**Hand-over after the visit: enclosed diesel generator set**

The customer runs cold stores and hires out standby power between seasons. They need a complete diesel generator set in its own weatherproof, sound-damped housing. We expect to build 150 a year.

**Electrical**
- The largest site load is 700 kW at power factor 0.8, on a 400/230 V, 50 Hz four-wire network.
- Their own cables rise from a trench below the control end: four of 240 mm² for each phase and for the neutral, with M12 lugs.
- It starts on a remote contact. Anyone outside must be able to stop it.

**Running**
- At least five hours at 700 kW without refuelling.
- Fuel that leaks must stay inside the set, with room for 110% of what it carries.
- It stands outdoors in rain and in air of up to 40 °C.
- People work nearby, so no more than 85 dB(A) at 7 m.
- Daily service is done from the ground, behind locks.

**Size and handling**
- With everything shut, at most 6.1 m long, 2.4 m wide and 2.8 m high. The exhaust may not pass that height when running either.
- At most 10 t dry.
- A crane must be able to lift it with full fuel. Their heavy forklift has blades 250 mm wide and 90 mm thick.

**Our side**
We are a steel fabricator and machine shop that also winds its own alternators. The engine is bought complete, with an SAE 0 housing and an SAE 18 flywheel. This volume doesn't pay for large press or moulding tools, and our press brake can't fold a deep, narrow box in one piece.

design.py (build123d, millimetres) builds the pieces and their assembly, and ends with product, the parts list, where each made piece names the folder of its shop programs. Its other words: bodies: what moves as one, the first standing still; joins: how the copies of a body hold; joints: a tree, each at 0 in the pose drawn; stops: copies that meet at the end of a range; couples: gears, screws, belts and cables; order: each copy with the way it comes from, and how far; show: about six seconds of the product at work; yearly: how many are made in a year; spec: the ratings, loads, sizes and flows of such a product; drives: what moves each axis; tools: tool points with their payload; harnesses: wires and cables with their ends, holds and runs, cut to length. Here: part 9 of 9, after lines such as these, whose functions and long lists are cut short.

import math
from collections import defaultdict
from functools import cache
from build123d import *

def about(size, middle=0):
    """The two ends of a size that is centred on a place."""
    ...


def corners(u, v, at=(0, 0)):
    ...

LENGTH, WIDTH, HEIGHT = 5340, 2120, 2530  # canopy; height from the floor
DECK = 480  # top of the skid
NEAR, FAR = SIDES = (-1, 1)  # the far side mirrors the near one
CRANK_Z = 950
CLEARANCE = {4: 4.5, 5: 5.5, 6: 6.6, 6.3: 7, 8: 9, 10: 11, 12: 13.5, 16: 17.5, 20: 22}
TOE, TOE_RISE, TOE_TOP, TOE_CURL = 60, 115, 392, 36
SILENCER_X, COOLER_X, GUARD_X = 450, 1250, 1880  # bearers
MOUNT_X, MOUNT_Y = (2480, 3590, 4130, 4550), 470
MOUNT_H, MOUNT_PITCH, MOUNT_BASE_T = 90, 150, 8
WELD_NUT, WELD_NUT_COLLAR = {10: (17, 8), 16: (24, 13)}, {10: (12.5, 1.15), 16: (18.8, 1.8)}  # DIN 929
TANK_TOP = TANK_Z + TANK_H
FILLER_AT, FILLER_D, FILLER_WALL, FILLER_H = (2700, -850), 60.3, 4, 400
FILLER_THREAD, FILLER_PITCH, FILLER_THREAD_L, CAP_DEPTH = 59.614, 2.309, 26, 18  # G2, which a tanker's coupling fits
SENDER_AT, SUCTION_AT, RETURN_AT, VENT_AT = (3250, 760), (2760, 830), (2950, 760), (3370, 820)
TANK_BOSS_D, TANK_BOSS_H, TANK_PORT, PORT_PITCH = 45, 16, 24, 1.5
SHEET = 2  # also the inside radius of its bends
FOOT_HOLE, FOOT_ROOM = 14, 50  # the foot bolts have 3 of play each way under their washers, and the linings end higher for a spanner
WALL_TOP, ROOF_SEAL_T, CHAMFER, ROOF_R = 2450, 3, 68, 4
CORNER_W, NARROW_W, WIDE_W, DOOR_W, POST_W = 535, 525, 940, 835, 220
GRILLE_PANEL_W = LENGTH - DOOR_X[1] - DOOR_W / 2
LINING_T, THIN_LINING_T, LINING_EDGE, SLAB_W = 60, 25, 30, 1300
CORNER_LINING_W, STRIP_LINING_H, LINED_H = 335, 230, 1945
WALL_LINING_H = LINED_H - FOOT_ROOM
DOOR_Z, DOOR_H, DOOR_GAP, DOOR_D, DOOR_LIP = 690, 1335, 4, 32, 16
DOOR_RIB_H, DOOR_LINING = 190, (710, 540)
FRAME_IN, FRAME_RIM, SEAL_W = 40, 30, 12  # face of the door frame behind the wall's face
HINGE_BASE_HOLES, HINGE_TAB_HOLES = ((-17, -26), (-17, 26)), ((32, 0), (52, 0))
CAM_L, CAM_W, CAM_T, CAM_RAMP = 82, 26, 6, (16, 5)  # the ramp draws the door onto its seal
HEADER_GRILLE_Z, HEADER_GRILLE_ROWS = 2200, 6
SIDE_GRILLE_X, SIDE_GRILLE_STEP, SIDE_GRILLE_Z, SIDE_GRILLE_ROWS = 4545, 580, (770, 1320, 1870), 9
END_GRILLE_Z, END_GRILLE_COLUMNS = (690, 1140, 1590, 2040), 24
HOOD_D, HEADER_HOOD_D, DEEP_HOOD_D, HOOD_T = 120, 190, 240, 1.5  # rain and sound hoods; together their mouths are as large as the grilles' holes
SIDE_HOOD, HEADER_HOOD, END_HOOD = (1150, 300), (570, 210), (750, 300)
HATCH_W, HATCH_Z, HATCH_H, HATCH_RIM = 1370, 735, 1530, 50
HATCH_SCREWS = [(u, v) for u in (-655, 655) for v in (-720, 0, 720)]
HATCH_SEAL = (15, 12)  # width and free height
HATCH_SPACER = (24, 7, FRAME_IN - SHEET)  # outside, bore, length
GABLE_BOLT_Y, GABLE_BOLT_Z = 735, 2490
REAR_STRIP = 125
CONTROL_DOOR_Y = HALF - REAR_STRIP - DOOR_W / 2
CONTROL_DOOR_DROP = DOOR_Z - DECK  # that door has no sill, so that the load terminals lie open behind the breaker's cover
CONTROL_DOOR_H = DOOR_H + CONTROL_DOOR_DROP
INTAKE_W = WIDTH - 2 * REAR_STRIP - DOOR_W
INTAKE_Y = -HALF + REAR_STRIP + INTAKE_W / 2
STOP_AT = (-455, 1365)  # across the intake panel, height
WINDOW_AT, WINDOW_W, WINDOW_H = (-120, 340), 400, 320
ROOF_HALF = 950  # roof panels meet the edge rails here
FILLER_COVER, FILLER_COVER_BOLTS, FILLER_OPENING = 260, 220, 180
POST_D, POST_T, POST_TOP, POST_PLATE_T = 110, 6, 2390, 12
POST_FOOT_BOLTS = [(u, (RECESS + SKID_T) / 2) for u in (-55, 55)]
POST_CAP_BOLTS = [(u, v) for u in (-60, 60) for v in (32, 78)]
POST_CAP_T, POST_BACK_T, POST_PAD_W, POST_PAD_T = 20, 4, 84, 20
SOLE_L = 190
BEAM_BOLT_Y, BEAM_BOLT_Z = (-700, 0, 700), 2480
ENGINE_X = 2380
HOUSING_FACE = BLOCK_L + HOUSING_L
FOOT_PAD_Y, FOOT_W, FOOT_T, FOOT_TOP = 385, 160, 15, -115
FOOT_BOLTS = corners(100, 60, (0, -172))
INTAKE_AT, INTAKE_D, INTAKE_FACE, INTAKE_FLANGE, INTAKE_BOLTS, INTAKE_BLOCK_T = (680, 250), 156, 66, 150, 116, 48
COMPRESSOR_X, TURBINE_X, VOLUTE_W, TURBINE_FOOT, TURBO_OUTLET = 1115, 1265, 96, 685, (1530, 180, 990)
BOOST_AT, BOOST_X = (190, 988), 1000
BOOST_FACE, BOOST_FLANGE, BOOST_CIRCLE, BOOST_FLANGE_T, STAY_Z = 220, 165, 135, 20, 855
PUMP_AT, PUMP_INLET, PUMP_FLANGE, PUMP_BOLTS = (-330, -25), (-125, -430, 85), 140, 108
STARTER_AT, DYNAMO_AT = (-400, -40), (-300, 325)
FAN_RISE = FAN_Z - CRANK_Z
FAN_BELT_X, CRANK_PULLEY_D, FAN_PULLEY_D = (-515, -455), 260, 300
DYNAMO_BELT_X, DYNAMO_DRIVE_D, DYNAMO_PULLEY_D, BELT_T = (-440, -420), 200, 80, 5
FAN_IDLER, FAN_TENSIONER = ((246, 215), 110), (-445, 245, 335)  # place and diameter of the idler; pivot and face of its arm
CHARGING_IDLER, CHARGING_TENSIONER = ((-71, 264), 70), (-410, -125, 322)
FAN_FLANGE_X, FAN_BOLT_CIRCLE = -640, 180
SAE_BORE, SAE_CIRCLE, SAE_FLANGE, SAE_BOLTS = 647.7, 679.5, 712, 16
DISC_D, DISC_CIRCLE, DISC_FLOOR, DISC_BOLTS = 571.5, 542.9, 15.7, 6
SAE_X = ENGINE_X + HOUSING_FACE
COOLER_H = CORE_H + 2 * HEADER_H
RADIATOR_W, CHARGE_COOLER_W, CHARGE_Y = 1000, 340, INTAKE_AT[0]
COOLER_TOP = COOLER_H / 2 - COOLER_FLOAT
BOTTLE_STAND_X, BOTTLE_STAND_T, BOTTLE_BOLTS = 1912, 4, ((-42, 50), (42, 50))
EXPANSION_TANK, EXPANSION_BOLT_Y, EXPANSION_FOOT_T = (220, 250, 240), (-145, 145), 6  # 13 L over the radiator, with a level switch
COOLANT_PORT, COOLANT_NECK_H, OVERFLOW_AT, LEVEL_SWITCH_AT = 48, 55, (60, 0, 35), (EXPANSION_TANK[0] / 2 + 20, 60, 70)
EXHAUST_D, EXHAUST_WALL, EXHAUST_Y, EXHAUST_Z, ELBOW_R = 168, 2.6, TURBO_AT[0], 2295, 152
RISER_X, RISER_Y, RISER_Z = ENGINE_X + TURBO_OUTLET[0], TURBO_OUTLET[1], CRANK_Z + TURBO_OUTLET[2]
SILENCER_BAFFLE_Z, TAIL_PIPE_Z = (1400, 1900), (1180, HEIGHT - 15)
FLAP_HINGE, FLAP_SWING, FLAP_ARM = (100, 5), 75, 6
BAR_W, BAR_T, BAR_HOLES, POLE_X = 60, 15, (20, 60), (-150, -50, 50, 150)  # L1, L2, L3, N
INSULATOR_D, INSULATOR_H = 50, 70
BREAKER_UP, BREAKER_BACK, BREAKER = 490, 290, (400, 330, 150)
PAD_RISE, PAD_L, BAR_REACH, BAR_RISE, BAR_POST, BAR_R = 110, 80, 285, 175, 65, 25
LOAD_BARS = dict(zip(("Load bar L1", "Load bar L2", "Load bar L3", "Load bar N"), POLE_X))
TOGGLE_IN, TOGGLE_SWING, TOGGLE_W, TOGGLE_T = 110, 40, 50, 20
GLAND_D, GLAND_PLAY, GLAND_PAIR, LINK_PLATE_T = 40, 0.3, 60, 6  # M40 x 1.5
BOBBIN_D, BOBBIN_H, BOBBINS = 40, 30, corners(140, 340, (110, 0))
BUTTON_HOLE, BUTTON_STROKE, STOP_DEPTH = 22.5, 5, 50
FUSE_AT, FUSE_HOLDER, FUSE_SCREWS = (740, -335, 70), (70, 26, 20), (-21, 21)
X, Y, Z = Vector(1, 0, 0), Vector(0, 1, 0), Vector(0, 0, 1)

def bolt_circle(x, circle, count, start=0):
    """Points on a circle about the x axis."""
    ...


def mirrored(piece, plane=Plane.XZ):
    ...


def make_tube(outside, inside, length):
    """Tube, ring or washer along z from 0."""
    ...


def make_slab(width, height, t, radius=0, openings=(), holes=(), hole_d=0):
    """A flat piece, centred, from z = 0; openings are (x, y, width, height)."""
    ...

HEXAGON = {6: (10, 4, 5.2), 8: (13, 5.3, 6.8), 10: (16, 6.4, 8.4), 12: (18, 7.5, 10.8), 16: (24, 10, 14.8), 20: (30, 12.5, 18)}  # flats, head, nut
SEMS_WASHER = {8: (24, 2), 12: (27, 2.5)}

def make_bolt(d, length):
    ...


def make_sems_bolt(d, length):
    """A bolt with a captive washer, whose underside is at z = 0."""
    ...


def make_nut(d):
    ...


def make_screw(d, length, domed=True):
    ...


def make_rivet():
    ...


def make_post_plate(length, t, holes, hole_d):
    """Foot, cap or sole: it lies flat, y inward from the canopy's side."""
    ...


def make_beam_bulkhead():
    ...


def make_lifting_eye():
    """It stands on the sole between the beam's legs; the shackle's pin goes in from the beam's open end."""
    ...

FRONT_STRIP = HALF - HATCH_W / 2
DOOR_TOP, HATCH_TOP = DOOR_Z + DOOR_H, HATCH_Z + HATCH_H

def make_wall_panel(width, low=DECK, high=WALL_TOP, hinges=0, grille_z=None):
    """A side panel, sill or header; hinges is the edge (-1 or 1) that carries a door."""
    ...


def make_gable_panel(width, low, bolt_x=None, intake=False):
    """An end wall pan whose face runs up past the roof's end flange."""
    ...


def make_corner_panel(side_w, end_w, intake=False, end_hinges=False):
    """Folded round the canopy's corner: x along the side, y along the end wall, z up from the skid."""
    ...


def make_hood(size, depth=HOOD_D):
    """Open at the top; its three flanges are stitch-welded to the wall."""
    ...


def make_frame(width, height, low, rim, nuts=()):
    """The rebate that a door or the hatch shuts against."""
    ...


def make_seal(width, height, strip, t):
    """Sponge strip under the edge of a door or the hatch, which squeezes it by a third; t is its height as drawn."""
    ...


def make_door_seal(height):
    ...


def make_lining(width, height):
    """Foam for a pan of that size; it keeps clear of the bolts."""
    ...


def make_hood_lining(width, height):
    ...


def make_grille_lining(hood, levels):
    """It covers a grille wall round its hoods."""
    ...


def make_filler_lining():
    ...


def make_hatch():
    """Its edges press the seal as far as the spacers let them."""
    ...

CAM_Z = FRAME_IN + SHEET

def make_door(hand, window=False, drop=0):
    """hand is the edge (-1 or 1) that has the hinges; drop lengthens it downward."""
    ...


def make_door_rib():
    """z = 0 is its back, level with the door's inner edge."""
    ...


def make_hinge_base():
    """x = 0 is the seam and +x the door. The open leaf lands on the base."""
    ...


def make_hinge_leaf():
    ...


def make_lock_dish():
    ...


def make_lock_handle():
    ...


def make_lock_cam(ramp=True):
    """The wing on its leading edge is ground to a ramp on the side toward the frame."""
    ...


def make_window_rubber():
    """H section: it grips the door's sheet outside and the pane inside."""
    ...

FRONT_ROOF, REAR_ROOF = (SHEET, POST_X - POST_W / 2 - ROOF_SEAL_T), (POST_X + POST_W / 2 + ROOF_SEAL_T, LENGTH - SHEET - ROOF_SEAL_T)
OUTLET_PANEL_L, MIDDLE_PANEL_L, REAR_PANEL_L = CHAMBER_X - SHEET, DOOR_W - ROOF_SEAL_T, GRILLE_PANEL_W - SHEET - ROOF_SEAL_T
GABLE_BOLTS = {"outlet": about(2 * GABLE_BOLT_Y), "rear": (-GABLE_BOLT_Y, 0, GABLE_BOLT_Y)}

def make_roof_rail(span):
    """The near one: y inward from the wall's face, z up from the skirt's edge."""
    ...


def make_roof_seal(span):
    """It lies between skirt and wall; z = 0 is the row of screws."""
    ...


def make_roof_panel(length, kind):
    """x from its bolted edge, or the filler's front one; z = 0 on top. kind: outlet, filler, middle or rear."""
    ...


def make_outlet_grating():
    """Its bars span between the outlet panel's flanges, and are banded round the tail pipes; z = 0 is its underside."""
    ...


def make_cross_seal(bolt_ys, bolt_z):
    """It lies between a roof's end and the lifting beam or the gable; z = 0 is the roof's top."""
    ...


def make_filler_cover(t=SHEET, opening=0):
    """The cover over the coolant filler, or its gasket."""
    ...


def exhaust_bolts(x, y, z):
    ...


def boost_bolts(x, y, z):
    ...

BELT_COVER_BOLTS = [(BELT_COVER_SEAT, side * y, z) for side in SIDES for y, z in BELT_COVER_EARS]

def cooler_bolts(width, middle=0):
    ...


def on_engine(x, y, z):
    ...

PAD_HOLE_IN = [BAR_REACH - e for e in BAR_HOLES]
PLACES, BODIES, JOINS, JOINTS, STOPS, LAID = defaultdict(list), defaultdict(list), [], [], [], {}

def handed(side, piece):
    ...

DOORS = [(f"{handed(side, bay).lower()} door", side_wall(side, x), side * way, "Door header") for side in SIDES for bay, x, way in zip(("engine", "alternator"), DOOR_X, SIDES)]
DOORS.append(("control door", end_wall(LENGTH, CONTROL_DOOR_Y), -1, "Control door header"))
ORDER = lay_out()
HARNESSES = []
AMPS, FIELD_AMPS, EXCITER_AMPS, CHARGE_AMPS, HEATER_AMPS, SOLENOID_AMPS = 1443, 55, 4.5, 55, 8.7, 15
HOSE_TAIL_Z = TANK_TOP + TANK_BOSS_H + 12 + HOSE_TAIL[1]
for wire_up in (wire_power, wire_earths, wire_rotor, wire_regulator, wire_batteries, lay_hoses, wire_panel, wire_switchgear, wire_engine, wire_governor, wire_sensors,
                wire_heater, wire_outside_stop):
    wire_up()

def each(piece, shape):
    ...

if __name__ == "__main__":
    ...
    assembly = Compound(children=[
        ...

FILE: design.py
        *each("Post foot", make_post_plate(POST_D, POST_PLATE_T, POST_FOOT_BOLTS, CLEARANCE[20])),  # Post foot
        *each("Post cap", make_post_plate(POST_D, POST_CAP_T, POST_CAP_BOLTS, 16)),  # Post cap
        *each("Beam sole", make_post_plate(SOLE_L, POST_PLATE_T, POST_CAP_BOLTS, CLEARANCE[16])),  # Beam sole
        *each("Beam bulkhead", make_beam_bulkhead()),  # Beam bulkhead
        *each("Lifting eye", make_lifting_eye()),  # Lifting eye
        *each("Door frame", make_frame(DOOR_W, DOOR_H, DOOR_Z, FRAME_RIM)),  # Door frame
        *each("Door sill", make_wall_panel(DOOR_W, high=DOOR_Z)),  # Door sill
        *each("Door header", make_wall_panel(DOOR_W, low=DOOR_TOP, grille_z=HEADER_GRILLE_Z)),  # Door header
        *each("Header hood", make_hood(HEADER_HOOD, HEADER_HOOD_D)),  # Header hood
        *each("Door seal", make_door_seal(DOOR_H)),  # Door seal
        *each("Control door header", make_gable_panel(DOOR_W, DOOR_TOP, CONTROL_DOOR_Y - GABLE_BOLT_Y)),  # Control door header
        *each("Near wide panel", make_wall_panel(WIDE_W, hinges=NEAR)),  # Near wide panel
        *each("Narrow panel", make_wall_panel(NARROW_W)),  # Narrow panel
        *each("Near front corner", make_corner_panel(CORNER_W, FRONT_STRIP)),  # Near front corner
        *each("Near grille corner", mirrored(make_corner_panel(GRILLE_PANEL_W, REAR_STRIP, intake=True))),  # Near grille corner
        *each("Deep side hood", make_hood(SIDE_HOOD, DEEP_HOOD_D)),  # Deep side hood
        *each("Far wide panel", make_wall_panel(WIDE_W, hinges=FAR)),  # Far wide panel
        *each("Far front corner", mirrored(make_corner_panel(CORNER_W, FRONT_STRIP))),  # Far front corner
        *each("Far grille corner", make_corner_panel(GRILLE_PANEL_W, REAR_STRIP, intake=True, end_hinges=True)),  # Far grille corner
        *each("Side hood", make_hood(SIDE_HOOD)),  # Side hood
        *each("Intake panel", make_gable_panel(INTAKE_W, DECK, INTAKE_Y + GABLE_BOLT_Y, intake=True)),  # Intake panel
        *each("End hood", make_hood(END_HOOD, DEEP_HOOD_D)),  # End hood
        *each("Hatch frame", make_frame(HATCH_W, HATCH_H, HATCH_Z, HATCH_RIM, HATCH_SCREWS)),  # Hatch frame
        *each("Hatch sill", make_wall_panel(HATCH_W, high=HATCH_Z)),  # Hatch sill
        *each("Hatch header", make_gable_panel(HATCH_W, HATCH_TOP)),  # Hatch header
        *each("Hatch seal", make_seal(HATCH_W, HATCH_H, *HATCH_SEAL)),  # Hatch seal
        *each("Side hood lining", make_hood_lining(*SIDE_HOOD)),  # Side hood lining
        *each("End hood lining", make_hood_lining(*END_HOOD)),  # End hood lining
        *each("Header hood lining", make_hood_lining(*HEADER_HOOD)),  # Header hood lining
        *each("Narrow lining", make_lining(NARROW_W, WALL_LINING_H)),  # Narrow lining
        *each("Corner lining", make_lining(CORNER_LINING_W, WALL_LINING_H)),  # Corner lining
        *each("Wide lining", make_lining(WIDE_W, WALL_LINING_H)),  # Wide lining
        *each("Grille wall lining", make_grille_lining(SIDE_HOOD, SIDE_GRILLE_Z)),  # Grille wall lining
        *each("Intake lining", make_grille_lining(END_HOOD, END_GRILLE_Z)),  # Intake lining
        *each("Header lining", make_lining(DOOR_W, WALL_TOP - DOOR_TOP)),  # Header lining
        *each("Sill lining", make_lining(DOOR_W, DOOR_Z - DECK - FOOT_ROOM)),  # Sill lining
        *each("Strip lining", make_lining(HATCH_W, STRIP_LINING_H)),  # Strip lining
        *each("Near front roof rail", make_roof_rail(FRONT_ROOF)),  # Near front roof rail
        *each("Roof outlet panel", make_roof_panel(OUTLET_PANEL_L, "outlet")),  # Roof outlet panel
        *each("Roof filler panel", make_roof_panel(WIDE_W, "filler")),  # Roof filler panel
        *each("Roof middle panel", make_roof_panel(MIDDLE_PANEL_L, "middle")),  # Roof middle panel
        *each("Far front roof rail", mirrored(make_roof_rail(FRONT_ROOF))),  # Far front roof rail
        *each("Outlet grating", make_outlet_grating()),  # Outlet grating
        *each("Beam roof seal", make_cross_seal(BEAM_BOLT_Y, BEAM_BOLT_Z)),  # Beam roof seal
        *each("Gable roof seal", make_cross_seal(GABLE_BOLTS["rear"], GABLE_BOLT_Z)),  # Gable roof seal
        *each("Filler cover gasket", make_filler_cover(ROOF_SEAL_T, FILLER_OPENING)),  # Filler cover gasket
        *each("Filler cover", make_filler_cover()),  # Filler cover
        *each("Front roof seal", make_roof_seal(FRONT_ROOF)),  # Front roof seal
        *each("Near rear roof rail", make_roof_rail(REAR_ROOF)),  # Near rear roof rail
        *each("Roof rear panel", make_roof_panel(REAR_PANEL_L, "rear")),  # Roof rear panel
        *each("Far rear roof rail", mirrored(make_roof_rail(REAR_ROOF))),  # Far rear roof rail
        *each("Rear roof seal", make_roof_seal(REAR_ROOF)),  # Rear roof seal
        *each("Roof filler lining", make_filler_lining()),  # Roof filler lining
        *each("Roof middle lining", make_lining(DOOR_W, 2 * ROOF_HALF)),  # Roof middle lining
        *each("Roof rear lining", make_lining(GRILLE_PANEL_W, ROOF_HALF + LINING_EDGE - 1)),  # Roof rear lining
        *each("Hatch", make_hatch()),  # Hatch
        *each("Hatch spacer", make_tube(*HATCH_SPACER)),  # Hatch spacer
        *each("Hatch lining", make_lining(HATCH_W - 2 * HATCH_RIM, HATCH_H - 2 * HATCH_RIM)),  # Hatch lining
        *each("Hatch washer", make_tube(28, 6.4, SHEET)),  # Hatch washer
        *each("Left door", make_door(1)),  # Left door
        *each("Door rib", make_door_rib()),  # Door rib
        *each("Lock dish", make_lock_dish()),  # Lock dish
        *each("Lock handle", make_lock_handle()),  # Lock handle
        *each("Rivet", make_rivet()),  # Rivet
        *each("Lock cam", make_lock_cam()),  # Lock cam
        *each("Door lining", make_slab(*DOOR_LINING, THIN_LINING_T)),  # Door lining
        *each("Hinge leaf", make_hinge_leaf()),  # Hinge leaf
        *each("Hinge base", make_hinge_base()),  # Hinge base
        *each("Right door", make_door(-1)),  # Right door
        *each("Control door", make_door(-1, window=True, drop=CONTROL_DOOR_DROP)),  # Control door
        *each("Control door frame", make_frame(DOOR_W, CONTROL_DOOR_H, DECK, FRAME_RIM)),  # Control door frame
        *each("Control door seal", make_door_seal(CONTROL_DOOR_H)),  # Control door seal
        *each("Control door lining", make_slab(DOOR_LINING[0], DOOR_LINING[1] + CONTROL_DOOR_DROP, THIN_LINING_T)),  # Control door lining
        *each("Window rubber", make_window_rubber()),  # Window rubber
        *each("Window pane", make_slab(WINDOW_W - 12, WINDOW_H - 12, 4, 34)),  # Window pane
        *each("Bolt M10x12", make_bolt(10, 12)),  # Bolt M10x12
        *each("Bolt M10x16", make_bolt(10, 16)),  # Bolt M10x16
        *each("Bolt M10x180", make_bolt(10, 180)),  # Bolt M10x180
        *each("Bolt M10x20", make_bolt(10, 20)),  # Bolt M10x20
        *each("Bolt M10x30", make_bolt(10, 30)),  # Bolt M10x30
        *each("Bolt M10x40", make_bolt(10, 40)),  # Bolt M10x40
        *each("Bolt M10x45", make_bolt(10, 45)),  # Bolt M10x45
        *each("Bolt M10x80", make_bolt(10, 80)),  # Bolt M10x80
        *each("Bolt M12x20", make_bolt(12, 20)),  # Bolt M12x20
        *each("Bolt M12x30", make_bolt(12, 30)),  # Bolt M12x30
        *each("Bolt M12x40", make_bolt(12, 40)),  # Bolt M12x40
        *each("Bolt M12x45", make_bolt(12, 45)),  # Bolt M12x45
        *each("Bolt M16x30", make_bolt(16, 30)),  # Bolt M16x30
        *each("Bolt M16x40", make_bolt(16, 40)),  # Bolt M16x40
        *each("Bolt M20x35", make_bolt(20, 35)),  # Bolt M20x35
        *each("Bolt M6x12", make_bolt(6, 12)),  # Bolt M6x12
        *each("Bolt M8x12", make_bolt(8, 12)),  # Bolt M8x12
        *each("Bolt M8x16", make_bolt(8, 16)),  # Bolt M8x16
        *each("Bolt M8x20", make_bolt(8, 20)),  # Bolt M8x20
        *each("Bolt M8x25", make_bolt(8, 25)),  # Bolt M8x25
        *each("Bolt M8x70", make_bolt(8, 70)),  # Bolt M8x70
        *each("Nut M6", make_nut(6)),  # Nut M6
        *each("Nut M8", make_nut(8)),  # Nut M8
        *each("Screw M4x8", make_screw(4, 8)),  # Screw M4x8
        *each("Screw M5x10", make_screw(5, 10)),  # Screw M5x10
        *each("Screw M6x12", make_screw(6, 12)),  # Screw M6x12
        *each("Screw M6x20", make_screw(6, 20)),  # Screw M6x20
        *each("Screw M6x50", make_screw(6, 50)),  # Screw M6x50
        *each("Screw M6x8", make_screw(6, 8, domed=False)),  # Screw M6x8
        *each("Screw M8x12", make_screw(8, 12)),  # Screw M8x12
        *each("Screw M8x16", make_screw(8, 16)),  # Screw M8x16
        *each("Sems bolt M12x35", make_sems_bolt(12, 35)),  # Sems bolt M12x35
        *each("Sems bolt M8x16", make_sems_bolt(8, 16)),  # Sems bolt M8x16
        *each("Tapping screw 4.8x9.5", make_screw(4.8, 9.5)),  # Tapping screw 4.8x9.5
        *each("Tapping screw 6.3x16", make_screw(6.3, 16)),  # Tapping screw 6.3x16
    ])


# ================================================================ product
def made(material, finish, *names):
    return {name: {"folder": name.lower().replace(" ", "_"), "material": material, "finish": finish} for name in names}


def bought(what, material, finish, grams, **more):
    return {"bought": what, "material": material, "finish": finish, "grams": grams, **more}


def threads(d, points, way, depth, male=False, pitch=None):
    pitch = pitch or {5: 0.8, 6: 1, 8: 1.25, 10: 1.5, 12: 1.75, 16: 2}[d]
    return [{"male": male, "d": d, "pitch": pitch, "from": list(Vector(p)), "to": list(Vector(p) + way * depth)} for p in points]


def engine_part(kilograms, finish="#3f6795 paint", material="cast iron", **more):
    return bought("diesel engine, V8 motor 26 L 880 kW 1500 rpm, 24 V start", material, finish, round(kilograms * 1000), **more)


def pad_threads(x):
    return [t for side in SIDES for t in threads(16, [(x - ENGINE_X + u, side * FOOT_PAD_Y, z) for u, z in FOOT_BOLTS], -side * Y, 32)]


def tank_fitting(what, grams):
    return bought(f"{what} M24x1.5", "mild steel S235", "zinc steel", grams, threads=threads(TANK_PORT, [(0, 0, 0)], -Z, 14, True, PORT_PITCH))


def gland(what, thread, grams):
    return bought(f"{what} M{thread}x1.5", "PA6", "black plastic", grams, threads=threads(thread, [(0, 0, 0)], -Z, 12, True, 1.5))


def cooler_threads(width):
    return [t for z, way in ((-COOLER_H / 2, Z), (COOLER_TOP, -Z)) for t in threads(10, [(0, y, z) for y in cooler_bolts(width)], way, 22)]


def end_threads(d, height, depth):
    return threads(d, [(0, 0, 0)], Z, depth) + threads(d, [(0, 0, height)], -Z, depth)


CREAM, BLACK, BLUE, GREY = "#d3c8a6 paint", "#1b1d22 paint", "#3f6795 paint", "#c4c7c5 paint"
STAINLESS = "stainless steel 304"
HINGE, LOCK = "stainless surface hinge 76, 180 degrees, rear fixing M6", "recessed T-handle quarter-turn lock 124 with key"
RAIN_CAP, DRAIN_VALVE = "counterweighted exhaust rain cap 168 with band clamp", "ball valve DN15 PN25, M24x1.5 to hose tail"
SEPARATOR, CONTROLLER = "fuel filter and water separator 450 L/h with bowl and primer", "generator set controller 24 V 8 W with display"
MCCB, STOP = "moulded-case circuit breaker 4-pole 1600 A 400 V 50 kA with shunt trip", "emergency stop button 22 mm, latching, 24 V 6 A"
LATCH = "quarter-turn wing latch 22, grip 17"

PIECES = {
    **made("mild steel S235", BLACK, "Near side member", "Far side member", "Front end member", "Rear end member", "Skid toe", "Skid rib", "Fork tunnel", "Tank bearer",
           "Mount bearer", "Battery bearer", "Silencer bearer", "Cooler bearer", "Guard bearer", "Post pad", "Front floor", "Rear floor", "Tank tub", "Tank front end", "Tank rear end",
           "Tank baffle", "Tank top", "Filler neck", "Tank boss", "Engine foot", "Pack post", "Pack rail", "Pack foot", "Bottle stand", "Battery tray", "Battery clamp",
           "Top coolant pipe", "Top pipe bead", "Cable tray", "Isolator stand", "Drain socket", "Service stand", "Near deck rail", "Far deck rail", "Fork tunnel floor", "Rear bulkhead", "Exhaust saddle",
           "Tank runner", "Bund floor", "Cable well", "Engine foot gusset", "Pack top rail", "Pack stay"),
    **made("structural steel S355", CREAM, "Lifting post", "Post back", "Post foot", "Post cap", "Lifting beam", "Beam sole", "Beam bulkhead", "Lifting eye"),
    **made("steel DC01", CREAM, "Near front corner", "Far front corner", "Near grille corner", "Far grille corner", "Narrow panel", "Near wide panel", "Far wide panel",
           "Door sill", "Door header", "Door frame", "Control door frame", "Control door header", "Intake panel", "Hatch sill", "Hatch header", "Hatch frame", "Hatch",
           "Left door", "Right door", "Control door", "Door rib", "Near front roof rail", "Far front roof rail", "Near rear roof rail", "Far rear roof rail",
           "Roof outlet panel", "Roof filler panel", "Roof middle panel", "Roof rear panel", "Filler cover"),
    **made("mild steel S235", CREAM, "Hatch spacer"),
    **made("foam", "#2b2723 foam", "Narrow lining", "Wide lining", "Corner lining", "Strip lining", "Sill lining", "Hatch lining", "Door lining", "Control door lining", "Side hood lining",
           "End hood lining", "Header hood lining", "Roof filler lining", "Roof middle lining", "Roof rear lining", "Grille wall lining", "Intake lining", "Header lining"),
    **made("rubber EPDM", "black rubber", "Front roof seal", "Rear roof seal", "Beam roof seal", "Gable roof seal", "Filler cover gasket", "Baffle flap"),
    **made(STAINLESS, "stainless steel", "Lock cam", "Near hot charge pipe", "Far hot charge pipe", "Cold charge pipe", "Charge pipe collar", "Charge pipe flange", "Bottom coolant pipe",
           "Hot pipe bead", "Cold pipe bead", "Bottom pipe bead", "Pump flange"),
    **made("aramid paper", "#3f7a5c plastic", "Hot pipe gasket", "Cold pipe gasket", "Pump gasket"),
    **made("steel DC01", BLACK, "Fan shroud", "Fan ring", "Side baffle", "Top baffle", "Bottom baffle", "Belt guard", "Side hood", "Deep side hood", "Header hood", "End hood"),
    **made("mild steel S235", "#4a4a4c paint", "Silencer shell", "Silencer top", "Silencer bottom", "Silencer baffle", "Silencer inlet", "Silencer stand", "Tail pipe",
           "Exhaust pipe", "Exhaust flange", "Exhaust hanger", "Silencer web"),
    **made("structural steel S355", "#4a4a4c paint", "Near silencer tie", "Far silencer tie"),
    **made("mild steel S235", BLUE, "Barrel", "Barrel ring", "Landing bar", "Alternator foot", "Foot gusset", "Alternator eye", "Terminal plinth"),
    **made("cast iron", BLUE, "Adaptor", "End bracket"),
    **made("steel DC01", BLUE, "Terminal box", "Terminal box front", "Terminal box rear", "Terminal box lid", "Inlet screen", "Outlet screen", "Fan baffle"),
    **made("electrical steel M400-50A", "steel", "Stator core", "Rotor core", "Exciter stator core", "Exciter rotor core"),
    **made("copper winding", "copper", "Stator winding", "Field coil", "Exciter field winding", "Exciter rotor winding"),
    **made("steel C45", "steel", "Rotor shaft", "Coupling disc", "Clamp ring", "Bearing cap"),
    **made("ductile iron", "cast iron", "Coupling hub"),
    **made("aluminium A356", "aluminium", "Rotor fan"),
    **made("aluminium 6061-T6", "aluminium", "Diode plate", "Coil retaining ring"),
    **made("aluminium 5052-H32", "aluminium", "Gland plate", "Terminal gland plate", "Breaker gland plate"),
    **made("G10 laminate", "#8a9a5b plastic", "Rectifier disc", "Coil brace", "Lead cleat", "Bar comb"),
    **made("aluminium 6101-T6", "aluminium", "Rotor end plate", "Damper bar"),
    **made("FR4", "green plastic", "Regulator board"),
    **made("copper ETP", "copper", "Terminal bar", "Breaker bar", "Earth bar", *LOAD_BARS),
    **made("steel DC01", GREY, "Breaker cabinet", "Breaker cabinet side", "Breaker cabinet floor", "Breaker cabinet top", "Breaker cover", "Control cabinet", "Control cabinet floor",
           "Control cabinet top", "Control fascia"),
    **made("mild steel S235", GREY, "Breaker rail"),
    **made("galvanised steel DX51D", "zinc steel", "Gear plate"),

    "Engine block": engine_part(1255, threads=pad_threads(MOUNT_X[0]) + threads(5, [Vector(FUSE_AT) + Z * v for v in FUSE_SCREWS], Y, 10)),
    "Oil sump": engine_part(70),
    "Flywheel housing": engine_part(150, threads=pad_threads(MOUNT_X[1]) + threads(12, bolt_circle(HOUSING_FACE, SAE_CIRCLE, SAE_BOLTS, 180 / SAE_BOLTS), -X, 28)),
    "Crankshaft": engine_part(520, "steel", "alloy steel 42CrMo4", threads=threads(16, bolt_circle(HOUSING_FACE - DISC_FLOOR, DISC_CIRCLE, DISC_BOLTS), -X, 32)),
    "Cylinder head": engine_part(42),
    "Rocker cover": engine_part(4, "#5f87b0 paint", "aluminium A356"),
    "Injector line": engine_part(8, material="steel C45"),
    "Thermostat bracket": engine_part(3, "#8f9188 paint", "mild steel S235"),
    "Dipstick": engine_part(0.055, "yellow paint", "steel C45"),
    "Name plate": engine_part(0.06, "#cdb48c paint", "aluminium 5052-H32"),
    "Breather": engine_part(0.8, "brass", "brass C260"),
    "Breather pipe": engine_part(0.1, "steel", "steel C45"),
    **{handed(side, "intake manifold"): engine_part(24, material="aluminium A356", threads=threads(
        10, [(INTAKE_FACE, side * y, z) for y, z in corners(INTAKE_BOLTS, INTAKE_BOLTS, INTAKE_AT)], X, 24)) for side in SIDES},
    **{handed(side, "exhaust manifold"): engine_part(35, "cast iron") for side in SIDES},
    **{handed(side, "turbocharger"): engine_part(46, "cast iron", threads=threads(
        16, exhaust_bolts(TURBO_OUTLET[0], side * RISER_Y, TURBO_OUTLET[2]), -Z, 20)) for side in SIDES},
    **{handed(side, "compressor"): engine_part(9, "aluminium", "aluminium A356") for side in SIDES},
    "Intake block": engine_part(1.4, "aluminium", "aluminium A356"),
    "Cleaner clip": engine_part(0.06, "stainless steel", STAINLESS),
    "Air cleaner": engine_part(14, "black paint", "steel DC01"),
    "Boost pipes": engine_part(15, "stainless steel", STAINLESS, threads=threads(
        10, [hole for side in SIDES for hole in boost_bolts(BOOST_FACE, side * BOOST_AT[0], BOOST_AT[1])], X, BOOST_FLANGE_T)),
    "Intake hose": engine_part(1.5, "black rubber", "rubber EPDM"),
    "Thermostat housing": engine_part(55),
    "Water pump": engine_part(40, threads=threads(10, [Vector(PUMP_INLET) + at for at in corners(PUMP_BOLTS, PUMP_BOLTS)], Z, 22)),
    "Oil filter": engine_part(2, "#e8dcc0 paint", "steel DC01"),
    "Fuel filter": engine_part(1.5, "#e8dcc0 paint", "steel DC01"),
    "Starter": engine_part(26, "black paint", "mild steel S235"),
    "Start relay": engine_part(0.45, "black plastic", "PA6-GF30"),
    "Engine control unit": engine_part(3, "aluminium", "aluminium A380"),
    "Charging alternator": engine_part(6, "aluminium", "aluminium A380"),
    "Charging pulley": engine_part(1.5, "steel", "steel C45"),
    "Fan hub": engine_part(35, "black paint", threads=threads(12, bolt_circle(FAN_FLANGE_X, FAN_BOLT_CIRCLE, 6), X, 30)),
    "Pulley cover": engine_part(7.5, "black paint", "steel DC01", threads=threads(8, BELT_COVER_BOLTS, X, 9)),
    **{handed(side, "belt cover"): engine_part(4.5, "black paint", "steel DC01") for side in SIDES},
    "Fan belt tensioner": engine_part(3.5, "aluminium", "aluminium A380"),
    "Charging belt tensioner": engine_part(2.2, "aluminium", "aluminium A380"),
    "Fan idler": engine_part(3, "steel", "steel C45"),
    "Charging idler": engine_part(0.6, "steel", "steel C45"),
    "Fan belt": bought("V-ribbed belt 12PL1841", "rubber CR", "black rubber", 700),
    "Charging belt": bought("V-ribbed belt 6PK1370", "rubber CR", "black rubber", 160),
    "Cooling fan": bought("axial pusher fan 1180, 8 blades", "PA6-GF30", "black plastic", 17000),
    "Fan guard": bought("wire fan guard 1250, half", "mild steel S235", "black paint", 8000),
    "Radiator": bought("brazed radiator 1000 x 1570 x 220, 330 kW", "aluminium 3003-H14", "black paint", 190000,
                       threads=cooler_threads(RADIATOR_W) + threads(10, [(0, y, COOLER_TOP) for y in EXPANSION_BOLT_Y], -Z, 22)),
    "Expansion tank": bought("coolant expansion tank 13 L with level switch", "aluminium 5052-H32", "black paint", 2300,
                             threads=threads(COOLANT_PORT, [(0, 0, EXPANSION_TANK[2])], -Z, 22, pitch=2)),
    "Charge air cooler": bought("brazed charge air cooler 340 x 1570 x 220, 90 kW", "aluminium 3003-H14", "aluminium", 62000, threads=cooler_threads(CHARGE_COOLER_W)),
    "Coolant filler": bought("filler neck M48x2 with pressure cap 0.7 bar", "brass C260", "zinc steel", 700, threads=threads(COOLANT_PORT, [(0, 0, 0)], -Z, 22, True, 2)),
    "Overflow bottle": bought("coolant overflow bottle 2 L", "HDPE", "#eee6d2 plastic", 350, threads=threads(8, [(u, 0, z) for u, z in BOTTLE_BOLTS], Y, 16)),
    "Hot charge hose": bought("silicone double-hump hose 89 x 200, aramid plies, 250 C, 4 bar", "silicone", "#a8442c rubber", 400),
    "Cold charge hose": bought("silicone double-hump hose 127 x 200, 4 bar", "silicone", "#2f4f86 rubber", 550),
    "Coolant hose": bought("coolant double-hump hose 102 x 200", "rubber EPDM", "black rubber", 450),
    "Thermostat hose": bought("coolant coupling hose 102 x 110", "rubber EPDM", "black rubber", 230),
    "Hot charge hose clip": bought("T-bolt hose clip 95 to 103", STAINLESS, "stainless steel", 90),
    "Cold charge hose clip": bought("T-bolt hose clip 133 to 141", STAINLESS, "stainless steel", 90),
    "Coolant hose clip": bought("T-bolt hose clip 108 to 116", STAINLESS, "stainless steel", 90),
    "Exhaust elbow": bought("weld elbow DN150 x 2.6, 90 degrees, short radius", "mild steel S235", "#4a4a4c paint", 2550),
    "Exhaust bellows": bought("exhaust compensator DN150 PN6, one flange and one weld end, 40 axial travel", STAINLESS, "stainless steel", 5400),
    "Exhaust gasket": bought("graphite flange gasket with tanged steel core DN150 PN6, 550 C", "graphite", "#4a4a4c paint", 105),
    "Exhaust lagging": bought("glass fibre exhaust wrap, 750 C, long roll with two band clips", "fabric", "#3a3834 fabric", 3580),
    "Short exhaust lagging": bought("glass fibre exhaust wrap, 750 C, short roll with two band clips", "fabric", "#3a3834 fabric", 1680),
    "Silencer jacket": bought("lace-on glass fibre insulation blanket 25 thick, 750 C", "fabric", "#a9aaa6 fabric", 9500),
    "Rain flap clamp": bought(RAIN_CAP, "mild steel S235", "zinc steel", 450),
    "Rain flap": bought(RAIN_CAP, "mild steel S235", "zinc steel", 620),
    "Vibration mount": bought("captive rubber machine mount 900 kg, M16", "mild steel S235", "zinc steel", 4200, threads=threads(16, [(0, 0, MOUNT_H)], -Z, 35)),
    "Filler cap": bought("screwed fuel cap G2", "aluminium A380", "black paint", 220, threads=threads(FILLER_THREAD, [(0, 0, 0)], -Z, CAP_DEPTH, pitch=FILLER_PITCH)),
    "Level sender": tank_fitting("fuel level sender 24 V", 500),
    "Suction tube": tank_fitting("fuel suction tube", 350),
    "Return tube": tank_fitting("fuel return tube", 300),
    "Tank vent": tank_fitting("tank breather on a standpipe", 750),
    "Drain plug": tank_fitting("drain plug", 130),
    "Drain valve": bought(DRAIN_VALVE, "brass CW617N", "brass", 380, threads=threads(TANK_PORT, [(0, 0, 0)], -Z, 14, True, PORT_PITCH)),
    "Drain valve lever": bought(DRAIN_VALVE, "mild steel S235", "red paint", 50),
    "Water separator": bought(SEPARATOR, "aluminium A380", "white paint", 1600),
    "Separator bowl": bought(SEPARATOR, "PA12", "clear", 120),
    "Coolant heater": bought("coolant heater 230 V 2000 W with thermostat and thermal cut-out", "aluminium A380", "aluminium", 2600),
    "Outlet grating": bought("pressed steel floor grating, bars 25 x 3, mesh 33 x 105, cut to size and banded", "mild steel S235", CREAM, 46000),
    "Hinge base": bought(HINGE, STAINLESS, "stainless steel", 170, threads=threads(6, HINGE_BASE_HOLES, -Z, 9)),
    "Hinge leaf": bought(HINGE, STAINLESS, "stainless steel", 200, threads=threads(6, HINGE_TAB_HOLES, -Z, 7)),
    "Lock dish": bought(LOCK, STAINLESS, "chrome", 420),
    "Lock handle": bought(LOCK, "zinc", "black paint", 260, threads=threads(5, [(0, 0, CAM_Z + CAM_T - 0.5)], -Z, 13)),
    "Door seal": bought("self-adhesive hollow EPDM sponge D strip 12 x 12, door length", "foam", "black rubber", 70),
    "Control door seal": bought("self-adhesive hollow EPDM sponge D strip 12 x 12, control door length", "foam", "black rubber", 80),
    "Hatch seal": bought("self-adhesive EPDM sponge strip 15 x 12, hatch length", "foam", "black rubber", 180),
    "Shroud seal": bought("self-adhesive EPDM sponge strip 20 x 40, shroud length", "foam", "black rubber", 200),
    "Cooler top seal": bought("self-adhesive silicone sponge strip 30 x 14, cooler length", "silicone", "black rubber", 180),
    "Cooler bush": bought("radiator mounting bush 36 x 24, silicone bonded to a steel sleeve 18 x 10.5", "silicone", "black rubber", 55),
    "Spigot O-ring": {"bought": "ORING 42.5x3.55", "material": "rubber EPDM"},
    "Window rubber": bought("glazing rubber, H section for 2 and 4 mm", "rubber EPDM", "black rubber", 350),
    "Window pane": bought("toughened glass 388 x 308 x 4", "glass", "clear", 1190),
    "Bearing inner ring": {"bought": "BEARING 6318"},
    "Bearing outer ring": {"bought": "BEARING 6318"},
    "Wave washer": bought("bearing preload wave washer for a 190 bore", "spring steel", "blackened steel", 45),
    "Grease nipple": bought("grease nipple DIN 71412 A M10x1", "free-cutting steel 11SMnPb30", "zinc steel", 7, threads=threads(10, [(0, 0, 0)], -Z, 7, True, 1)),
    "Core key": bought("parallel key DIN 6885 A 40x22x400", "steel C45", "steel", 2700),
    "Hub key": bought("parallel key DIN 6885 A 32x18x160", "steel C45", "steel", 690),
    "Forward diode": bought("stud diode 70 A 1200 V M8, cathode on the stud", "copper", "zinc steel", 18, threads=threads(8, [(0, 0, 0)], -Z, 9, True)),
    "Reverse diode": bought("stud diode 70 A 1200 V M8, anode on the stud", "copper", "zinc steel", 18, threads=threads(8, [(0, 0, 0)], -Z, 9, True)),
    "Varistor": bought("metal oxide varistor 420 V with M6 tabs", "ceramic ZnO varistor", "#2f4f86 plastic", 25),
    "Insulator": bought("standoff insulator 70 high, M10, 1000 V", "BMC", "#a8281e plastic", 230, threads=end_threads(10, INSULATOR_H, 20)),
    "Conduit fitting": gland("conduit fitting", GLAND_D, 60),
    "Earth gland": gland("cable gland", 32, 35),
    "Loom gland": gland("conduit gland", 32, 35),
    "Small gland": gland("cable gland", 20, 12),
    **{f"Locknut M{d}": bought(f"gland locknut M{d}x1.5", "PA6", "black plastic", grams, threads=threads(d, [(0, 0, 0)], Z, 6, pitch=1.5)) for d, grams in ((20, 2.5), (32, 5))},
    "Grommet": bought("grommet 25 x 20 for 2 mm sheet", "rubber EPDM", "black rubber", 3),
    "Power lug": bought("tinned tubular cable lug 400 mm2, M12", "copper", "zinc steel", 330),
    "Bar nut": bought("hexagon nut M12 with captive conical washer", "bolt steel 23MnB4", "zinc steel", 24, threads=threads(12, [(0, 0, 0)], Z, 13.3)),
    **{f"Sems bolt M{d}x{length}": bought(f"hexagon bolt M{d}, {length} long, with captive {washer} washer", "bolt steel 23MnB4", "zinc steel", grams,
                                          threads=threads(d, [(0, 0, 0)], -Z, length - SEMS_WASHER[d][1], True)) for d, length, washer, grams in ((8, 16, "large", 18), (12, 35, "conical", 54))},
    "Weld nut": bought("hexagon weld nut DIN 929 M10", "mild steel S235", "steel", 10, threads=threads(10, [(0, 0, 0)], Z, HEXAGON[10][2])),
    "Large weld nut": bought("hexagon weld nut DIN 929 M16", "mild steel S235", "steel", 29, threads=threads(16, [(0, 0, 0)], Z, WELD_NUT[16][1])),
    "Earth stud": bought("weld stud ISO 13918 M6x16", "mild steel S235", "copper", 3.5, threads=threads(6, [(0, 0, 0)], Z, 16, True)),
    "Tie saddle": bought("weld-on saddle for cable ties", "mild steel S235", "zinc steel", 5),
    "Wiring duct": bought("self-adhesive slotted wiring duct 36 x 45", "PVC", "grey plastic", 65),
    "Duct lid": bought("lid of a wiring duct 36", "PVC", "grey plastic", 35),
    "Breaker": bought(MCCB, "BMC", "#3a3c40 plastic", 30000,
                      threads=threads(12, [(x, y - BAR_T / 2, z - BREAKER_BACK) for x in POLE_X for y in about(2 * PAD_RISE) for z in PAD_HOLE_IN], Y, BAR_T)),
    "Breaker toggle": bought(MCCB, "BMC", "black plastic", 250),
    "Current transformer": bought("current transformer 1600/5 A with bar clamp", "PC V0", "black plastic", 600),
    "Sensing fuse": bought("bolt-on fuse holder with fuse 10 x 38 gG 500 V 6 A, 120 kA", "PA6 V0", "black plastic", 45),
    "Rubber bobbin": bought("rubber bobbin 40 x 30, M8", "rubber NR", "black rubber", 70, threads=end_threads(8, BOBBIN_H, 12)),
    "Plate spacer": bought("spacer sleeve 16 x 8.4 x 12", "mild steel S235", "zinc steel", 14),
    "DIN rail": bought("hat rail EN 60715 35 x 7.5", "galvanised steel DX51D", "zinc steel", 125),
    "Miniature breaker": bought("miniature circuit breaker 230 V 10 A", "PA6 V0", "white plastic", 110),
    "Sensing breaker": bought("miniature circuit breaker 3-pole 400 V 2 A", "PA6 V0", "white plastic", 330),
    "Relay": bought("relay 24 V 16 A on rail socket", "PA6 V0", "#d98a2b plastic", 90),
    "Battery charger": bought("battery charger 230 V to 24 V 5 A 140 W", "PC V0", "black plastic", 700),
    "Terminal strip": bought("24 rail terminals 4 mm2", "PA6 V0", "grey plastic", 260),
    "Test terminal strip": bought("24 rail terminals 4 mm2, six of them test terminals with shorting slides", "PA6 V0", "grey plastic", 300),
    "Controller": bought(CONTROLLER, "PC V0", "#26282c plastic", 780),
    "Controller display": bought(CONTROLLER, "PC", "#9fb4a0 plastic", 18),
    "Stop button body": bought(STOP, "PA6 V0", "yellow plastic", 40, threads=threads(22, [(0, 0, 0)], -Z, 16, True, 1)),
    "Stop button head": bought(STOP, "PA6 V0", "red plastic", 20),
    "Stop button nut": bought("fixing nut M22x1", "PA6", "black plastic", 3, threads=threads(22, [(0, 0, 0)], Z, 6, pitch=1)),
    "Fascia hinge base": bought("weld-on lift-off strip hinge 400 with 90 degree stop, pin half", "mild steel S235", GREY, 200),
    "Fascia hinge leaf": bought("weld-on lift-off strip hinge 400, socket half", "mild steel S235", GREY, 85),
    "Fascia seal": bought("self-adhesive EPDM sponge strip 10 x 18, fascia length", "foam", "black rubber", 45),
    "Fascia latch body": bought(LATCH, "zinc", "black paint", 70, threads=threads(22, [(0, 0, SHEET)], -Z, 8 + SHEET, True, 1.5)),
    "Fascia latch cam": bought(LATCH, "zinc", "black paint", 40),
    "Fascia latch nut": bought("latch fixing nut M22x1.5", "zinc", "black paint", 16, threads=threads(22, [(0, 0, 0)], Z, 6, pitch=1.5)),
    "Battery": bought("lead-acid starter battery 12 V 100 Ah", "PP", "black plastic", 24000),
    "Plus post clamp": bought("post clamp 19.5 with M10 stud", "brass C260", "zinc steel", 130),
    "Minus post clamp": bought("post clamp 17.9 with M10 stud", "brass C260", "zinc steel", 130),
    "Plus post boot": bought("push-on insulating cover for a post clamp, red", "rubber EPDM", "red rubber", 25),
    "Minus post boot": bought("push-on insulating cover for a post clamp, black", "rubber EPDM", "black rubber", 25),
    "Battery isolator": bought("isolator switch 48 V 500 A, 2500 A for 10 s", "PA6-GF30", "red plastic", 380),
    "Fuse holder": bought("covered fuse holder with strip fuse 32 V 20 A", "PA6 V0", "black plastic", 50),
    "Hatch washer": bought("sealing washer 6.4 x 28 x 2", "PA6", "black plastic", 1.4),
    "Standoff": {"bought": "STANDOFF M4x12"},
    "Clinch nut": {"bought": "CLINCH M6"},
    "Rivet": {"bought": "RIVET 4x4"},
    **{name: {"bought": name.replace("Tapping screw", "TAPPING")} for name in PLACES if name.startswith("Tapping screw")},
    **{name: {"bought": name.replace("Bolt", "ISO4017").replace("Nut", "ISO4032")} for name in PLACES if name.startswith(("Bolt M", "Nut M"))},
    **{name: {"bought": name.replace("Screw", "ISO7045" if name[7] in "45" else "ISO7380")} for name in PLACES if name.startswith("Screw M")},
}
PIECES["Bolt M10x180"] = bought("hexagon bolt ISO 4014, M10, 180 long", "bolt steel 23MnB4", "zinc steel", 120, threads=threads(10, [(0, 0, -148)], -Z, 32, True))
PIECES["Screw M6x50"]["finish"] = PIECES["Screw M8x12"]["finish"] = "blackened steel"
PIECES["Tapping screw 6.3x16"]["finish"] = CREAM

RPM, ENGINE_KW = 1500, 880
TORQUE = round(ENGINE_KW * 9550 / RPM, -2)

product = {
    "name": "Enclosed diesel generator set 1000 kVA",
    "yearly": 150,
    "pieces": PIECES,
    "bodies": {"frame": ["Far side member-1", *BODIES["frame"]], **{name: copies for name, copies in BODIES.items() if name != "frame"}},
    "joins": JOINS,

    "joints": [
        {"name": "crankshaft", "type": "hinge", "on": "frame", "moves": "rotor", "at": [SAE_X, 0, CRANK_Z], "axis": [1, 0, 0]},
        {"name": "fan", "type": "hinge", "on": "frame", "moves": "fan", "at": list(on_engine(FAN_BELT_X[0], 0, FAN_RISE)), "axis": [1, 0, 0]},
        {"name": "charging pulley", "type": "hinge", "on": "frame", "moves": "charging pulley", "at": list(on_engine(DYNAMO_BELT_X[1], *DYNAMO_AT)), "axis": [1, 0, 0]},
        {"name": "fan idler", "type": "hinge", "on": "frame", "moves": "fan idler", "at": list(on_engine(FAN_BELT_X[1], *FAN_IDLER[0])), "axis": [1, 0, 0]},
        {"name": "charging idler", "type": "hinge", "on": "frame", "moves": "charging idler", "at": list(on_engine(DYNAMO_BELT_X[1], *CHARGING_IDLER[0])), "axis": [1, 0, 0]},
        *JOINTS,
    ],
    "stops": STOPS,
    "couples": [
        {"follows": "fan", "drive": "crankshaft", "between": ["Fan hub-1", "Crankshaft-1"], "belt": "Fan belt-1"},
        {"follows": "charging pulley", "drive": "crankshaft", "between": ["Charging pulley-1", "Crankshaft-1"], "belt": "Charging belt-1"},
        {"follows": "fan idler", "drive": "crankshaft", "between": ["Fan idler-1", "Crankshaft-1"], "belt": "Fan belt-1"},
        {"follows": "charging idler", "drive": "crankshaft", "between": ["Charging idler-1", "Crankshaft-1"], "belt": "Charging belt-1"},
    ],
    "drives": [{"joint": "crankshaft", "by": ["Engine block-1", "Crankshaft-1"], "rated": TORQUE, "peak": 1.1 * TORQUE, "speed": 6 * RPM, "brake": False}],
    "tools": [],
    "order": ORDER,
    "harnesses": HARNESSES,
    "show": [
        {"move": {f"{door} lock": 90 for door, *_ in DOORS}, "seconds": 0.5},
        {"move": {door: 170 if "engine" in door else 115 for door, *_ in DOORS}, "seconds": 1.3},
        {"move": {"crankshaft": 360, "near rain flap": FLAP_SWING, "far rain flap": FLAP_SWING}, "seconds": 0.9},
        {"move": {"crankshaft": 720, "breaker toggle": TOGGLE_SWING}, "seconds": 0.5, "steady": True},
        {"move": {"crankshaft": 1800}, "seconds": 1.5, "steady": True},
        {"move": {"crankshaft": 2160, "outside stop": BUTTON_STROKE}, "seconds": 0.5, "steady": True},
        {"move": {"crankshaft": 2520, "breaker toggle": 0, "near rain flap": 0, "far rain flap": 0}, "seconds": 1},
    ],
    "spec": {
        "size": [LENGTH + 2 * TOE, 2160, HEIGHT],
        "grams": 9040000,
        "volts": 400, "amps": AMPS, "hz": 50, "watts": 800000, "ka": 25, "bil_kv": 8, "watts_lost": 42000, "cooling": "IC01", "ip": "IP23",
        "hot": {"Coolant heater-1": 50},
        "loads": [{"joint": "crankshaft", "newton_metres": 1.1 * TORQUE},
                  *({"on": f"Lifting eye-{k}", "newtons": 53000, "way": [0, 0, 1]} for k in (1, 2))],  # half the set with a full tank
        "flows": [
            *({"of": "exhaust gas", "bar": 0.05, "in": [RISER_X, side * RISER_Y, RISER_Z + EXHAUST_D / 2], "out": [SILENCER_X, side * EXHAUST_Y, TAIL_PIPE_Z[1] - EXHAUST_D / 2],
               "open": {handed(side, "rain flap").lower(): FLAP_SWING}, "bore": 150} for side in SIDES),
            {"of": "diesel", "bar": 0.3, "in": [*FILLER_AT, TANK_TOP + 20], "out": [*SUCTION_AT, HOSE_TAIL_Z - 5], "bore": 8},
        ],
        "mates": [
            ["Flywheel housing-1", "SAE housing 0"], ["Adaptor-1", "SAE adaptor 0"], ["Crankshaft-1", "SAE flywheel 18"], ["Coupling disc-3", "SAE disc 18"],
            ["DIN rail-1", "DIN rail"], ["Relay-1", "DIN foot"], ["Breaker cabinet-1", "gland hole M32"], ["Power lug-1", "lug M12"],
            ["Intake panel-1", "22 mm hole", [LENGTH, INTAKE_Y - STOP_AT[0], STOP_AT[1]], [1, 0, 0]],
            ["Load bar L1-1", "bar end 80"], ["Battery-1", "battery post +"],
        ],
    },
}
